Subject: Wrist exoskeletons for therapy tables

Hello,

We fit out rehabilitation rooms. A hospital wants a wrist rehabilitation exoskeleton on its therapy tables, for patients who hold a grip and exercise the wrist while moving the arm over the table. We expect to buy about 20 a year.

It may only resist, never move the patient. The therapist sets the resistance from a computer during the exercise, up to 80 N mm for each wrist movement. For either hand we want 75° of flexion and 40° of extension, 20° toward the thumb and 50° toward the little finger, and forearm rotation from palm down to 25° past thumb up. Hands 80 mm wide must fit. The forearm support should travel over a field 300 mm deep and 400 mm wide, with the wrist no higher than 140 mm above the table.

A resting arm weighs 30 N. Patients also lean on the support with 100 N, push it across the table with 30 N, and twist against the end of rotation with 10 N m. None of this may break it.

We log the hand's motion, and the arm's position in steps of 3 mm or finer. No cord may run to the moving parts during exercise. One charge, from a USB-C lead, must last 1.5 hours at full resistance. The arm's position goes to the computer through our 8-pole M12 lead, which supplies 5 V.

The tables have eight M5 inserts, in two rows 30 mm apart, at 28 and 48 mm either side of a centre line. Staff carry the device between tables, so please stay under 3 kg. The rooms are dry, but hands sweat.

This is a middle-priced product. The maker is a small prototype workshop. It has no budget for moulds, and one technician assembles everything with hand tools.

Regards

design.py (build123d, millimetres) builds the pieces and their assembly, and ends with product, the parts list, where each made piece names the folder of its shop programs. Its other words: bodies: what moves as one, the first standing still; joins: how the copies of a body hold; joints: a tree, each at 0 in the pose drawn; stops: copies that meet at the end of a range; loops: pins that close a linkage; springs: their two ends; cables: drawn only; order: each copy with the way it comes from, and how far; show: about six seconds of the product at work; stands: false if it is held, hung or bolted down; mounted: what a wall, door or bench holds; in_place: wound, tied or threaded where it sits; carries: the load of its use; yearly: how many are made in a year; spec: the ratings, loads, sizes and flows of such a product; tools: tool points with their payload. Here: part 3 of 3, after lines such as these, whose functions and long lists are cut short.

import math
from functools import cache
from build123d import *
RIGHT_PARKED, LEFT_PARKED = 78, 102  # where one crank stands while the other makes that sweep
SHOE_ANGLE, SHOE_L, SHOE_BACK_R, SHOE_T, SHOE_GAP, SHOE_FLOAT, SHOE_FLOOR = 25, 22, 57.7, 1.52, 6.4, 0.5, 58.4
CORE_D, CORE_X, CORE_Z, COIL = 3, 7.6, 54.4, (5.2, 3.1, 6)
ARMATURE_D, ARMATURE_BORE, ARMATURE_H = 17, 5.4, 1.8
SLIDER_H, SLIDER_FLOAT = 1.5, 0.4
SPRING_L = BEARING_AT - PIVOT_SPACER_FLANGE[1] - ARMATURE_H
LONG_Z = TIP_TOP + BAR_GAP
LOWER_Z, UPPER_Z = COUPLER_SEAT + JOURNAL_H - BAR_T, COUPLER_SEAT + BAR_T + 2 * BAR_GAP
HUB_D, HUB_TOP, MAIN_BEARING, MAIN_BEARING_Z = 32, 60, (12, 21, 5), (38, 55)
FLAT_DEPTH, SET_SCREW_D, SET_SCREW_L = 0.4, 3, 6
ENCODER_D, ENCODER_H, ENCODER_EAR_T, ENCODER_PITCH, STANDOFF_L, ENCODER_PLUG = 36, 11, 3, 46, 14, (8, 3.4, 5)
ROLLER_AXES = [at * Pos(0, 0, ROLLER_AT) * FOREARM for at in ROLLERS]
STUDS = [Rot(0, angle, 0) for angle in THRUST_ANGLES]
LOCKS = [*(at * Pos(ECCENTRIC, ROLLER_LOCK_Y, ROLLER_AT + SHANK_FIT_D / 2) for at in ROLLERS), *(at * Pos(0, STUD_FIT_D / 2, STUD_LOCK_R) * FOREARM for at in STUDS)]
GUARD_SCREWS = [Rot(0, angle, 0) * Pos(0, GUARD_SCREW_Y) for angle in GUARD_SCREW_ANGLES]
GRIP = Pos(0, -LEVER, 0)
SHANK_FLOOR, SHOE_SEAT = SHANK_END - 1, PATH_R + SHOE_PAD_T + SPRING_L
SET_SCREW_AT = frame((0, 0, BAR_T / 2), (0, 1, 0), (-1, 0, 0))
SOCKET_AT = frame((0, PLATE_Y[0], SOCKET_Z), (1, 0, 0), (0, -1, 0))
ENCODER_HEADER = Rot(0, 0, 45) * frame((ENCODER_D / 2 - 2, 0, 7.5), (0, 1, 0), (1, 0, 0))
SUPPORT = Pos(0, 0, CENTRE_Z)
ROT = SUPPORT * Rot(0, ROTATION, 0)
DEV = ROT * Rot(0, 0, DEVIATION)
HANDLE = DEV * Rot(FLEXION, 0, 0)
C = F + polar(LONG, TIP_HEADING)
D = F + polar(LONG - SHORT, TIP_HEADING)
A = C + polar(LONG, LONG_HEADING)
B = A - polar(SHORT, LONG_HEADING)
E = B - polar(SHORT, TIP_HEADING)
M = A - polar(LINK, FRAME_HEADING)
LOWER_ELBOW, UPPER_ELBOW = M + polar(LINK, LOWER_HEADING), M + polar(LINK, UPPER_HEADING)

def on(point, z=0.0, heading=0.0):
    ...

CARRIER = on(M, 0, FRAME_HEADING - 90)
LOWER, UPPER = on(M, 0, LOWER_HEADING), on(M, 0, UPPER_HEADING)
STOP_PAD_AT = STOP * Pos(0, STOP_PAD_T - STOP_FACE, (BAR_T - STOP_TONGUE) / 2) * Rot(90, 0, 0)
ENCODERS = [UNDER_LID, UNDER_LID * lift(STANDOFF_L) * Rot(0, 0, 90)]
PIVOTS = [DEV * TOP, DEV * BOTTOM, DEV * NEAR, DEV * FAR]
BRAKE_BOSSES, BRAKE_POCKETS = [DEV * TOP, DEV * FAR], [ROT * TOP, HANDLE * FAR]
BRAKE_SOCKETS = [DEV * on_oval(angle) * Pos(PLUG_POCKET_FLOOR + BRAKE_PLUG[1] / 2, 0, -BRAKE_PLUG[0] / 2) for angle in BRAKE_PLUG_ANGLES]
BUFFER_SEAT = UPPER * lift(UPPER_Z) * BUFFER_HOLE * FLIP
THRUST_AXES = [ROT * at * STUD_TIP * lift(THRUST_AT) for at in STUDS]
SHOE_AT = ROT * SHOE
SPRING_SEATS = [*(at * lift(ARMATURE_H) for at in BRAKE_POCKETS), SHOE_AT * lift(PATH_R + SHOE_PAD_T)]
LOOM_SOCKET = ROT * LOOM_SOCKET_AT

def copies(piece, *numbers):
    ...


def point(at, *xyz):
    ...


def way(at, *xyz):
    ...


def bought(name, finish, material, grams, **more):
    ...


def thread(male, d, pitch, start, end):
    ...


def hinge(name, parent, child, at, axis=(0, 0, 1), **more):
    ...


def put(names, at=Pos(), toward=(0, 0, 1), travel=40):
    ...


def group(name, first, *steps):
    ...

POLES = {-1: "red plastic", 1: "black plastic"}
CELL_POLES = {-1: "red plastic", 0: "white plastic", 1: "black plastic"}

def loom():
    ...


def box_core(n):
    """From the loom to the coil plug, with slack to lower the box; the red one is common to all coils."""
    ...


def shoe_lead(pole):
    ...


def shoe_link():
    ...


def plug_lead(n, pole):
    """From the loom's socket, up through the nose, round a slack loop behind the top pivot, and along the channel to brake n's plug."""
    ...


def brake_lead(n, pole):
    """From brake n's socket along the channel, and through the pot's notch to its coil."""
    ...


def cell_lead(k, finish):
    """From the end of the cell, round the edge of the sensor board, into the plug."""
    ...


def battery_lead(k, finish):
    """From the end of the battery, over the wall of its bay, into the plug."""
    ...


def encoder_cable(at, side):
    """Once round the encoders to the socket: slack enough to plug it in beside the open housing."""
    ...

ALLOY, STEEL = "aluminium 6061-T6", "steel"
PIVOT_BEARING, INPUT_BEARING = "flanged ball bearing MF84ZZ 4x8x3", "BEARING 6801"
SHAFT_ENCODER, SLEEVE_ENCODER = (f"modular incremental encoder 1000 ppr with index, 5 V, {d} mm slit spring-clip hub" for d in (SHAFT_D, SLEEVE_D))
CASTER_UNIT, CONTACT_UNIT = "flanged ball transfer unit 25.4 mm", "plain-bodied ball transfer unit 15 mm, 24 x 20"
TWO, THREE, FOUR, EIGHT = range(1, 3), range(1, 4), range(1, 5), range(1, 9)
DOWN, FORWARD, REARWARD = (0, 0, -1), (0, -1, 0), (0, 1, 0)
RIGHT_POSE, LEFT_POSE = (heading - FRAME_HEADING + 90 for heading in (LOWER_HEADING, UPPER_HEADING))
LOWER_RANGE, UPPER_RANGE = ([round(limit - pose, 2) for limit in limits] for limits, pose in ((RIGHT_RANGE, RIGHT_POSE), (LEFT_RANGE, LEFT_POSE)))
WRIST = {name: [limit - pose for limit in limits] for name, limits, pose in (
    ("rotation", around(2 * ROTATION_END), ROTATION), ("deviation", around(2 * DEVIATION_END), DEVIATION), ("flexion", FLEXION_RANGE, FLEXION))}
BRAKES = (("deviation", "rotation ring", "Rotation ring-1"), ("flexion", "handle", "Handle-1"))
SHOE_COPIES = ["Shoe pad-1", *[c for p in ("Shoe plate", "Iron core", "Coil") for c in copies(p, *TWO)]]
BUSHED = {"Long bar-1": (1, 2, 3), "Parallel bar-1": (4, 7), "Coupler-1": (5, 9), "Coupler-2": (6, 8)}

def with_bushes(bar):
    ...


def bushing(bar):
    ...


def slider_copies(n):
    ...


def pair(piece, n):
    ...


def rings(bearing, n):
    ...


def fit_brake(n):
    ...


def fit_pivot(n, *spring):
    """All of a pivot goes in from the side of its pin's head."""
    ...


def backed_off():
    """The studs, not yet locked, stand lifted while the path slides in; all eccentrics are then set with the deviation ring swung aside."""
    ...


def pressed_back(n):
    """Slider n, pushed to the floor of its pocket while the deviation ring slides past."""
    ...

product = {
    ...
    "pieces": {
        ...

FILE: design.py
        "Battery": bought("lithium polymer pack of two 802535 cells in parallel, 3.7 V 1400 mAh, with protection circuit and thermistor", "silver", "aluminium", 28),
        "Cell socket": bought("JST PH 3-way header", "white plastic", "PA6", 0.2),
        "Cell plug": bought("JST PH 3-way plug", "white plastic", "PA6", 0.2),
        "Coil socket": bought("JST PH 4-way header", "white plastic", "PA6", 0.3),
        "Coil plug": bought("JST PH 4-way plug", "white plastic", "PA6", 0.3),
        "Cable tie": bought("cable tie 2 x 60", "white plastic", "PA6", 0.1),
        "Contact cup": bought(CONTACT_UNIT, "zinc steel", STEEL, 36),
        "Contact ball": bought(CONTACT_UNIT, STEEL, STEEL, 14),
        "Caster cup": bought(CASTER_UNIT, "#5d6b6e paint", STEEL, 85),
        "Caster ball": bought(CASTER_UNIT, STEEL, STEEL, 67),
        "Swing buffer": bought("EPDM buffer ring 20 x 7.4 x 8", "black rubber", "rubber EPDM", 2.5),
        "Input bearing inner": {"bought": INPUT_BEARING},
        "Input bearing outer": {"bought": INPUT_BEARING},
        "Shaft encoder": bought(SHAFT_ENCODER, "black plastic", "PC", 15),
        "Shaft encoder hub": bought(SHAFT_ENCODER, "white plastic", "acetal (POM)", 1),
        "Sleeve encoder": bought(SLEEVE_ENCODER, "black plastic", "PC", 15),
        "Sleeve encoder hub": bought(SLEEVE_ENCODER, "white plastic", "acetal (POM)", 1),
        "Encoder plug": bought("keyed 5-way plug, 1.25 mm pitch", "white plastic", "PA6", 0.2),
        "Standoff": bought("male-female standoff M3 x 14", "nickel", "brass", 2.5,
                           threads=[thread(True, 3, 0.5, 0, -5), thread(False, 3, 0.5, STANDOFF_L, STANDOFF_L - 7)]),
        "Encoder socket": bought("M12 panel socket 8-pole", "nickel", "brass", 16, threads=[thread(True, 12, 1, 0, -12)]),
        "Socket nut": bought("panel nut M12x1", "nickel", "brass", 2, threads=[thread(False, 12, 1, 0, 3)]),
        "Circlip": bought("circlip DIN 471 12x1", "blackened steel", "spring steel", 0.5, flexible=True),
        "E-clip": {"bought": "DIN6799 6"},
        "Insert M2": {"bought": "INSERT M2x4"},
        "Insert M3": {"bought": "INSERT M3x5"},
        "Insert M4": {"bought": "INSERT M4x6"},
        "Loom cover insert": {"bought": "INSERT M3x3"},
        "Loom cover screw": {"bought": "ISO7380 M3x6"},
        "Cover screw": {"bought": "ISO4762 M2x16"},
        "Box screw": {"bought": "ISO7380 M3x10"},
        "Encoder screw": {"bought": "ISO7380 M3x8"},
        "Crank set screw": {"bought": f"ISO4026 M{SET_SCREW_D}x{SET_SCREW_L}"},
        "Lid screw": {"bought": "ISO7380 M4x40"},
        "Stop screw": {"bought": "ISO7380 M4x8"},
        "Frame bar screw": {"bought": "ISO4762 M4x20"},
        "Pedestal screw": {"bought": "ISO4762 M4x25"},
        "Pedestal washer": {"bought": "ISO7089 M4"},
        "Pivot post screw": {"bought": "ISO4762 M5x20"},
        "Pivot screw": {"bought": "ISO7380 M5x16", "finish": "zinc steel"},
        "Output screw": {"bought": "ISO7380 M5x40", "finish": "zinc steel"},
        "Caster screw": {"bought": "ISO7380 M5x20", "finish": "zinc steel"},
        "Caster nut": {"bought": "ISO7040 M5"},
        "Mount bolt": {"bought": "ISO7380 M6x20"},
        "Mount washer": {"bought": "ISO7089 M6"},
    },
    "bodies": {
        "frame": ["Carrier base-1"],
        "lower crank": ["Lower crank-1", "Input sleeve-1", "Circlip-1", "Sleeve encoder hub-1", "Crank set screw-1", "Pivot journal-5", "Pivot screw-5",
                        *copies("Input bearing inner", *TWO)],
        "upper crank": ["Upper crank-1", "Input shaft-1", "E-clip-1", "Shaft encoder hub-1", "Crank set screw-2", "Swing buffer-1",
                        *copies("Pivot journal", 6, 10), *copies("Pivot screw", 6, 7)],
        "right coupler": with_bushes("Coupler-1"),
        "left coupler": with_bushes("Coupler-2"),
        "long bar": [*with_bushes("Long bar-1"), "Reach stop-1", "Stop pad-1", *copies("Stop screw", *TWO)],
        "short bar": ["Short bar-1", "Output spacer-1", "Pivot screw-2", "Output screw-1", *copies("Pivot journal", 2, 7, 8, 9)],
        "parallel bar": with_bushes("Parallel bar-1"),
        "tip": ["Tip bar-1", *copies("Pivot journal", 3, 4), *copies("Pivot screw", 3, 4), *copies("Caster screw", *TWO), *copies("Caster nut", *TWO),
                "Caster spacer-1", "Caster cup-1", "Caster ball-1", "Base box-1", "Base lid-1", "Pedestal-1", "Contact cup-1", "Contact ball-1",
                "Driver board-1", "Coil socket-1", "Coil plug-1", *copies("Insert M3", 5, 6, 7, 8), *copies("Box screw", *FOUR), *copies("Insert M4", *THREE), "Cable tie-1",
                *copies("Pedestal washer", *THREE), *copies("Pedestal screw", *THREE), "Mount washer-1", "Mount bolt-1", "Battery-1", "Cell socket-2", "Cell plug-2",
                "Wrist support-1", "Iron path-1", "Loom cover-1", *copies("Loom cover insert", *TWO), *copies("Loom cover screw", *TWO)],
        "rotation ring": ["Rotation ring-1", "Loom socket-1", "Loom plug-1", "Brake spring-3", *[c for p in ("Pivot bearing outer", "Brake dowel") for c in copies(p, *TWO)],
                          *[c for p in ("Roller inner", "Roller pin", "Thrust roller inner", "Thrust stud") for c in copies(p, *FOUR)],
                          *copies("Lock insert", *EIGHT), *copies("Lock screw", *EIGHT)],
        "shoe": SHOE_COPIES,
        **{f"roller {n}": [f"Roller outer-{n}"] for n in FOUR},
        **{f"thrust roller {n}": [f"Thrust roller outer-{n}"] for n in FOUR},
        "deviation ring": ["Deviation ring-1", *[c for p in ("Pivot pin", "Pivot spacer", "Pivot bearing inner") for c in copies(p, *FOUR)], *[c for p in (
            "Stop pin", "Pin anchor", "Electromagnet", "Brake coil", "Friction face", "Brake spring", "Brake socket", "Brake plug") for c in copies(p, *TWO)]],
        "handle": ["Handle-1", *copies("Pivot bearing outer", 3, 4), *copies("Brake dowel", 3, 4), *copies("Pivot cap", *TWO), "Grip cover-1", "Grip sleeve-1",
                   "Sensor board-1", "Cell-1", "Cell shield-1", "Cell socket-1", "Cell plug-1", *copies("Insert M2", *TWO), *copies("Cover screw", *TWO)],
        **{f"{name} slider": slider_copies(n) for n, (name, _, _) in enumerate(BRAKES, 1)},
    },
    # Pivot pins, pivot screws and set screws go in with medium thread locker; strips of tape hold the loom in its groove and on its ramp.
    "joins": [
        *[[c, host, "press"] for host, inserts in (
            ("Bearing lid-1", copies("Insert M3", *FOUR)), ("Base lid-1", copies("Insert M3", 5, 6, 7, 8)), ("Rotation ring-1", copies("Lock insert", *EIGHT)),
            ("Wrist support-1", copies("Insert M4", *THREE) + copies("Loom cover insert", *TWO)), ("Handle-1", copies("Insert M2", *TWO))) for c in inserts],
        # The inputs' outer rings: a light press, and each lies between a shoulder and a collar or circlip.
        *[[c, "Bearing lid-1", "press"] for c in copies("Input bearing outer", *TWO)],
        # The pivots' outer rings: the glue sets with the pins drawn tight, so the prints' error loads no bearing.
        *[[f"Pivot bearing outer-{n}", host, "glue"] for n, host in zip(FOUR, ["Rotation ring-1"] * 2 + ["Handle-1"] * 2)],
        # Inner rings: a push fit by hand, so that pins and sleeve come out again
        *[[c, "Input sleeve-1", "press"] for c in copies("Input bearing inner", *TWO)],
        *[[f"{ring} inner-{n}", f"{pin}-{n}", "press"] for ring, pin in (("Pivot bearing", "Pivot pin"), ("Roller", "Roller pin"), ("Thrust roller", "Thrust stud")) for n in FOUR],
        *[[c, "Deviation ring-1", "press"] for c in copies("Stop pin", *TWO)],
        *[[c, bar, "press"] for bar in BUSHED for c in with_bushes(bar)[1:]],
        ["Swing buffer-1", "Pivot journal-10", "press"],
        # The keyed plugs hold by their friction latches
        ["Coil plug-1", "Coil socket-1", "press"], ["Loom plug-1", "Loom socket-1", "press"], *[[f"Cell plug-{n}", f"Cell socket-{n}", "press"] for n in TWO],
        ["Encoder plug-1", "Sleeve encoder-1", "press"], ["Encoder plug-2", "Shaft encoder-1", "press"],
        *[[f"Brake plug-{n}", f"Brake socket-{n}", "press"] for n in TWO],
        ["Coil socket-1", "Driver board-1", "solder"], ["Cell socket-1", "Sensor board-1", "solder"], ["Cell socket-2", "Driver board-1", "solder"],
        ["Sleeve encoder hub-1", "Input sleeve-1", "clamp"], ["Shaft encoder hub-1", "Input shaft-1", "clamp"],
        ["Circlip-1", "Input sleeve-1", "snap"], ["E-clip-1", "Input shaft-1", "snap"],
        ["Contact cup-1", "Base box-1", "glue"], ["Iron path-1", "Wrist support-1", "glue"], ["Stop pad-1", "Reach stop-1", "glue"],
        *[join for n in TWO for join in (
            [f"Coil-{n}", f"Iron core-{n}", "glue"], ["Shoe pad-1", f"Shoe plate-{n}", "glue"], *[[c, f"Iron core-{n}", "press"] for c in copies("Shoe plate", *TWO)])],
        ["Loom socket-1", "Rotation ring-1", "glue"],
        *[[c, "Deviation ring-1", "glue"] for p in ("Electromagnet", "Pin anchor", "Brake socket") for c in copies(p, *TWO)],
        *[join for n, (_, _, seat) in enumerate(BRAKES, 1) for join in (
            [f"Brake coil-{n}", f"Electromagnet-{n}", "glue"], [f"Friction face-{n}", f"Electromagnet-{n}", "glue"],
            [f"Permanent magnet-{n}", f"Brake slider-{n}", "glue"], [f"Armature-{n}", f"Permanent magnet-{n}", "magnet"],
            *[[c, seat, "glue"] for c in pair("Brake dowel", n)])],
        # Caps and cells sit on double-sided tape and peel off
        *[[c, "Handle-1", "glue"] for c in copies("Pivot cap", *TWO) + ["Cell-1"]], ["Battery-1", "Base box-1", "glue"],
    ],
    "joints": [
        hinge("right input", "frame", "lower crank", on(M, HUB_TOP), range=LOWER_RANGE, after={"left input": round(LEFT_PARKED - LEFT_POSE, 2)}),
        hinge("left input", "frame", "upper crank", on(M, UPPER_Z), range=UPPER_RANGE, after={"right input": round(RIGHT_PARKED - RIGHT_POSE, 2)}),
        hinge("right elbow", "lower crank", "right coupler", on(LOWER_ELBOW, UPPER_Z)),
        hinge("left elbow", "upper crank", "left coupler", on(UPPER_ELBOW, LOWER_Z)),
        hinge("fixed pivot", "frame", "long bar", on(A, LONG_Z)),
        hinge("short bar pivot", "long bar", "short bar", on(B, LONG_Z)),
        hinge("pantograph elbow", "long bar", "tip", on(C, LONG_Z)),
        hinge("parallel bar pivot", "tip", "parallel bar", on(D, LONG_Z)),
        hinge("rotation", "tip", "rotation ring", SUPPORT, REARWARD, range=WRIST["rotation"], holds_by="hand"),
        *[hinge(f"roller {n}", "rotation ring", f"roller {n}", ROT * at) for n, at in enumerate(ROLLER_AXES, 1)],
        *[hinge(f"thrust roller {n}", "rotation ring", f"thrust roller {n}", at) for n, at in enumerate(THRUST_AXES, 1)],
        {"name": "rotation brake", "type": "slide", "on": "rotation ring", "moves": "shoe", "at": point(SHOE_AT, 0, 0, CORE_Z), "axis": way(SHOE_AT, 0, 0, 1), "range": [0, SHOE_FLOAT]},
        hinge("deviation", "rotation ring", "deviation ring", ROT, range=WRIST["deviation"], holds_by="hand"),
        hinge("flexion", "deviation ring", "handle", DEV, (1, 0, 0), range=WRIST["flexion"], holds_by="hand", posed=True),
        *[{"name": f"{name} brake", "type": "slide", "on": body, "moves": f"{name} slider", "at": point(at, 0, 0, ARMATURE_H), "axis": way(at, 0, 0, 1), "range": [0, SLIDER_FLOAT]}
          for (name, body, _), at in zip(BRAKES, BRAKE_POCKETS)],
    ],
    "loops": [{"between": [body, "short bar"], "at": point(on(E, z), 0, 0, 0), "axis": [0, 0, 1]}
              for body, z in (("parallel bar", LONG_Z), ("left coupler", LOWER_Z), ("right coupler", UPPER_Z))],
    "stops": [
        *[{"joint": joint, "at": at, "between": meeting} for joint, limits, meetings in (
            ("right input", LOWER_RANGE, (["Lower crank-1", "Swing buffer-1"], ["Parallel bar-1", "Stop pad-1"])),
            ("left input", UPPER_RANGE, (["Parallel bar-1", "Stop pad-1"], ["Lower crank-1", "Swing buffer-1"])),
            ("rotation", WRIST["rotation"], (["Rotation ring-1", "Loom cover-1"],) * 2),
            ("rotation brake", (0, SHOE_FLOAT), (["Shoe plate-1", "Iron path-1"], ["Shoe plate-1", "Rotation ring-1"])),
            ("deviation", WRIST["deviation"], (["Stop pin-1", "Rotation ring-1"],) * 2),
            ("flexion", WRIST["flexion"], (["Handle-1", "Wrist support-1"], ["Handle-1", "Base lid-1"]))) for at, meeting in zip(limits, meetings)],
        *[stop for n, (name, _, seat) in enumerate(BRAKES, 1) for stop in (
            {"joint": f"{name} brake", "at": 0, "between": [f"Armature-{n}", f"Electromagnet-{n}"]},
            {"joint": f"{name} brake", "at": SLIDER_FLOAT, "between": [f"Brake slider-{n}", seat]})],
    ],
    "springs": [
        *[{"copy": f"Brake spring-{n}", "from": ["deviation ring", point(at, 0, 0, SPRING_L)], "to": [f"{name} slider", point(at, 0, 0, 0)]}
          for n, ((name, _, _), at) in enumerate(zip(BRAKES, SPRING_SEATS), 1)],
        {"copy": "Brake spring-3", "from": ["rotation ring", point(SHOE_AT, 0, 0, SHOE_SEAT)], "to": ["shoe", point(SPRING_SEATS[2], 0, 0, 0)]},
    ],
    # 3.7 V 0.64 A: battery in the base box, through its plug, a 1 A fuse and transistor Q4 on the driver board. The slide switch cuts all coils,
    #   and carries only Q4's gate current. 1400 mAh, less a fifth for age, last 1.7 hours with all three brakes full on; the USB port charges at 0.4 A, by the battery's thermistor.
    # 3.3 V 0.53 A: regulator U3 on the driver board, for the coils, through the coil plug and the loom's red core. Q1 drives the deviation brake,
    #   Q2 the flexion brake and Q3 the shoe's two coils in series, 0.16 A for either brake and 0.22 A for the shoe, through a black core each; either brake has a plug of its own in the deviation ring.
    # 3.3 V 0.1 A: regulator U1 on the driver board, for its radio controller and lamp.
    # 3.7 V 0.02 A: cell in the grip, through the cell plug and switch, for the inertial sensor and its radio controller; the third lead is its thermistor's.
    # 5 V 0.05 A: from the therapist's computer through the M12 socket, one five-core cable and plug to each encoder.
    "cables": [
        loom(), *[box_core(n) for n in range(4)], *[shoe_lead(pole) for pole in POLES], shoe_link(),
        *[lead(n, pole) for lead in (plug_lead, brake_lead) for n in range(2) for pole in POLES],
        *[lead(k, finish) for lead in (cell_lead, battery_lead) for k, finish in CELL_POLES.items()],
        *[encoder_cable(at, side) for at, side in zip(ENCODERS, (1, -1))],
    ],
    "order": [
        group("housing", "Encoder housing-1", put("Encoder socket-1", CARRIER * SOCKET_AT), put("Socket nut-1", CARRIER * SOCKET_AT, DOWN, 14)),
        group("frame", "Carrier base-1",
              group("frame bar", "Frame bar-1", put("Pivot post-1"), put("Pivot post screw-1", toward=DOWN)),
              put("@frame bar"), put(copies("Frame bar screw", 1, 2, 3)), put("@housing")),
        {"put": ["@frame"]},
        group("inputs", "Bearing lid-1",
              put(copies("Insert M3", *FOUR), toward=DOWN),
              put(["Input bearing inner-1", "Input bearing outer-1"], toward=DOWN), put(["Input bearing inner-2", "Input bearing outer-2"]),
              put("Input sleeve-1", travel=60), put("Circlip-1", toward=DOWN),
              put(["Sleeve encoder-1", "Sleeve encoder hub-1"], toward=DOWN), put(copies("Encoder screw", 1, 2), toward=DOWN),
              put("Input shaft-1", travel=80), put("E-clip-1", UPPER, (-1, 0, 0)), put(copies("Standoff", *TWO), toward=DOWN),
              put(["Shaft encoder-1", "Shaft encoder hub-1"], toward=DOWN), put(copies("Encoder screw", 3, 4), toward=DOWN),
              *[put(f"Encoder plug-{n}", at * ENCODER_HEADER) for n, at in enumerate(ENCODERS, 1)]),
        put("@inputs", travel=80), put(copies("Lid screw", *FOUR), travel=60), put("Lower crank-1"), put("Crank set screw-1", LOWER * SET_SCREW_AT),
        *[group(f"slider {n}", f"Brake slider-{n}", put(f"Permanent magnet-{n}", at, DOWN), put(f"Armature-{n}", at, DOWN)) for n, at in enumerate(BRAKE_POCKETS, 1)],
        *[group(f"pot {n}", f"Electromagnet-{n}", put(f"Brake coil-{n}", at), put(f"Friction face-{n}", at)) for n, at in enumerate(BRAKE_BOSSES, 1)],
        *[group(f"plug {n}", f"Brake socket-{n}", put(f"Brake plug-{n}", at)) for n, at in enumerate(BRAKE_SOCKETS, 1)],
        group("loom plug", "Loom socket-1", put("Loom plug-1", LOOM_SOCKET)),
        group("shoe", "Shoe plate-1", *[put(copies(p, *TWO), SHOE_AT, REARWARD) for p in ("Iron core", "Coil")],
              put("Shoe plate-2", SHOE_AT, REARWARD), put("Shoe pad-1", SHOE_AT, DOWN)),
        *[group(f"roller {n}", f"Roller pin-{n}", put(rings("Roller", n), ROT * at, DOWN)) for n, at in enumerate(ROLLER_AXES, 1)],
        *[group(f"stud {n}", f"Thrust stud-{n}", put(rings("Thrust roller", n), at, DOWN)) for n, at in enumerate(THRUST_AXES, 1)],
        group("rotation ring", "Rotation ring-1", *[put(f"Lock insert-{n}", ROT * at) for n, at in enumerate(LOCKS, 1)],
              *[step for n, (lock, stud) in enumerate(zip(LOCKS, STUDS), 1) for step in (
                  put(f"@roller {n}", ROT, REARWARD), put(f"Lock screw-{n}", ROT * lock), put(f"@stud {n}", ROT * stud))],
              put("Brake spring-3", SHOE_AT, DOWN, 20), put("@shoe", SHOE_AT, DOWN, 20), put("@loom plug", ROT, REARWARD), *fit_brake(1)),
        group("sensor board", "Sensor board-1", put("Cell socket-1", HANDLE)),
        group("handle", "Handle-1",
              put(copies("Insert M2", *TWO), HANDLE), put("Cell-1", HANDLE), put("Cell shield-1", HANDLE), put("@sensor board", HANDLE), put("Cell plug-1", HANDLE),
              put("Grip cover-1", HANDLE), put(copies("Cover screw", *TWO), HANDLE), {"put": ["Grip sleeve-1"], "in_place": "threaded"}, *fit_brake(2)),
        group("deviation ring", "Deviation ring-1",
              put("Pin anchor-1", PIVOTS[1]), put("Pin anchor-2", PIVOTS[2]),
              *[step for n, at in enumerate(BRAKE_BOSSES, 1) for step in (put(f"@pot {n}", at), put(f"@plug {n}", DEV, REARWARD))]),
        group("yoke", "@handle",
              {**put("@deviation ring", DEV, REARWARD), **pressed_back(2)},
              *fit_pivot(3), *fit_pivot(4, "Brake spring-2"), put("Pivot cap-1", PIVOTS[2]), put("Pivot cap-2", PIVOTS[3])),
        group("rings", "@rotation ring",
              {**put("@yoke", ROT, FORWARD), **pressed_back(1)}, *fit_pivot(1, "Brake spring-1"), *fit_pivot(2), put(copies("Stop pin", *TWO), PIVOTS[1], DOWN),
              {**put("Iron path-1", ROT, REARWARD), **backed_off()}, put(copies("Lock screw", 5, 6, 7, 8), ROT, REARWARD)),
        group("lid", "Base lid-1", put(copies("Insert M3", 5, 6, 7, 8), toward=DOWN)),
        group("driver board", "Driver board-1", put(["Coil socket-1", "Cell socket-2"]), put("Coil plug-1")),
        group("box", "Base box-1", group("contact ball", ["Contact cup-1", "Contact ball-1"]), put("@contact ball", toward=DOWN),
              put("@driver board"), put("Battery-1"), put("Cell plug-2")),
        group("tip bar", "Tip bar-1", put("Caster spacer-1", toward=DOWN), put(["Caster cup-1", "Caster ball-1"], toward=DOWN),
              put(copies("Caster screw", *TWO)), put(copies("Caster nut", *TWO), toward=DOWN)),
        group("stand", "@lid", put("Pedestal-1"), put("@tip bar"), put("Mount washer-1", toward=DOWN), put("Mount bolt-1", toward=DOWN, travel=60)),
        group("gimbal", "Wrist support-1",
              put(copies("Insert M4", *THREE), toward=DOWN), *[put(f"Loom cover insert-{n}", at) for n, at in enumerate(GUARD_SCREWS, 1)], put("@rings", toward=FORWARD),
              {"put": ["Loom cover-1"], "path": [[0, 12, 0], [0, 0, -80]]}, *[put(f"Loom cover screw-{n}", at, travel=8) for n, at in enumerate(GUARD_SCREWS, 1)],
              put("@stand", toward=DOWN), put(copies("Pedestal washer", *THREE), toward=DOWN), put(copies("Pedestal screw", *THREE), toward=DOWN, travel=60),
              {"put": ["Cable tie-1"], "in_place": "tied"}, put("@box", toward=DOWN), put(copies("Box screw", *FOUR), toward=DOWN)),
        put("@gimbal", travel=200),
        group("long bar", "Long bar-1", *bushing("Long bar-1"), put("Reach stop-1", toward=DOWN), put(copies("Stop screw", *TWO), toward=DOWN), put("Stop pad-1", STOP_PAD_AT)),
        group("parallel bar", "Parallel bar-1", *bushing("Parallel bar-1")),
        group("right coupler", "Coupler-1", *bushing("Coupler-1")),
        group("left coupler", "Coupler-2", *bushing("Coupler-2"), put("Pivot journal-6")),
        group("upper crank", "Upper crank-1", *[put(c, BUFFER_SEAT) for c in ("Pivot journal-10", "Swing buffer-1", "Pivot screw-7")]),
        group("short bar", "Short bar-1", put("Pivot journal-2"), put("@long bar"), put("Pivot screw-2")),
        put(copies("Pivot journal", 1, 3, 4, 5)), put("@short bar"), put(copies("Pivot screw", 1, 3)),
        put("Pivot journal-7"), put("@parallel bar"), put("Pivot screw-4"), put("Output spacer-1"), put("Pivot journal-8"),
        put("@left coupler"), put("@upper crank"), put("Crank set screw-2", UPPER * SET_SCREW_AT), put("Pivot screw-6", toward=DOWN),
        put("Pivot journal-9"), put("@right coupler"), put(["Pivot screw-5", "Output screw-1"]),
    ],
    "show": [
        {"move": {"flexion": 74}, "seconds": 0.8}, {"move": {"flexion": -35}, "seconds": 0.9}, {"move": {"flexion": 0, "rotation": -89}, "seconds": 0.8},
        {"move": {"deviation": 30}, "seconds": 0.5}, {"move": {"deviation": -24}, "seconds": 0.7}, {"move": {"deviation": 3, "rotation": -122}, "seconds": 0.5},
        {"move": {"rotation": 20}, "seconds": 1}, {"move": {"rotation": 0, "right input": 11, "left input": -4}, "seconds": 0.9},
        {"move": {"right input": -6, "left input": -16}, "seconds": 0.9}, {"move": {"right input": 0, "left input": 0, "deviation": 0}, "seconds": 0.7},
    ],
    "tools": [{"on": "Handle-1", "at": point(HANDLE * GRIP, 0, 0, 0), "payload_kg": 0.5}],  # the weight of a relaxed hand
    "carries": [{"on": ["Wrist support-1"], "newtons": 100}],
    "stands": False,
    "mounted": ["Carrier base-1"],
    "spec": {"grams": 2680, "volts": 3.7, "watts": 2.4, "run_hours": 1.5},
}
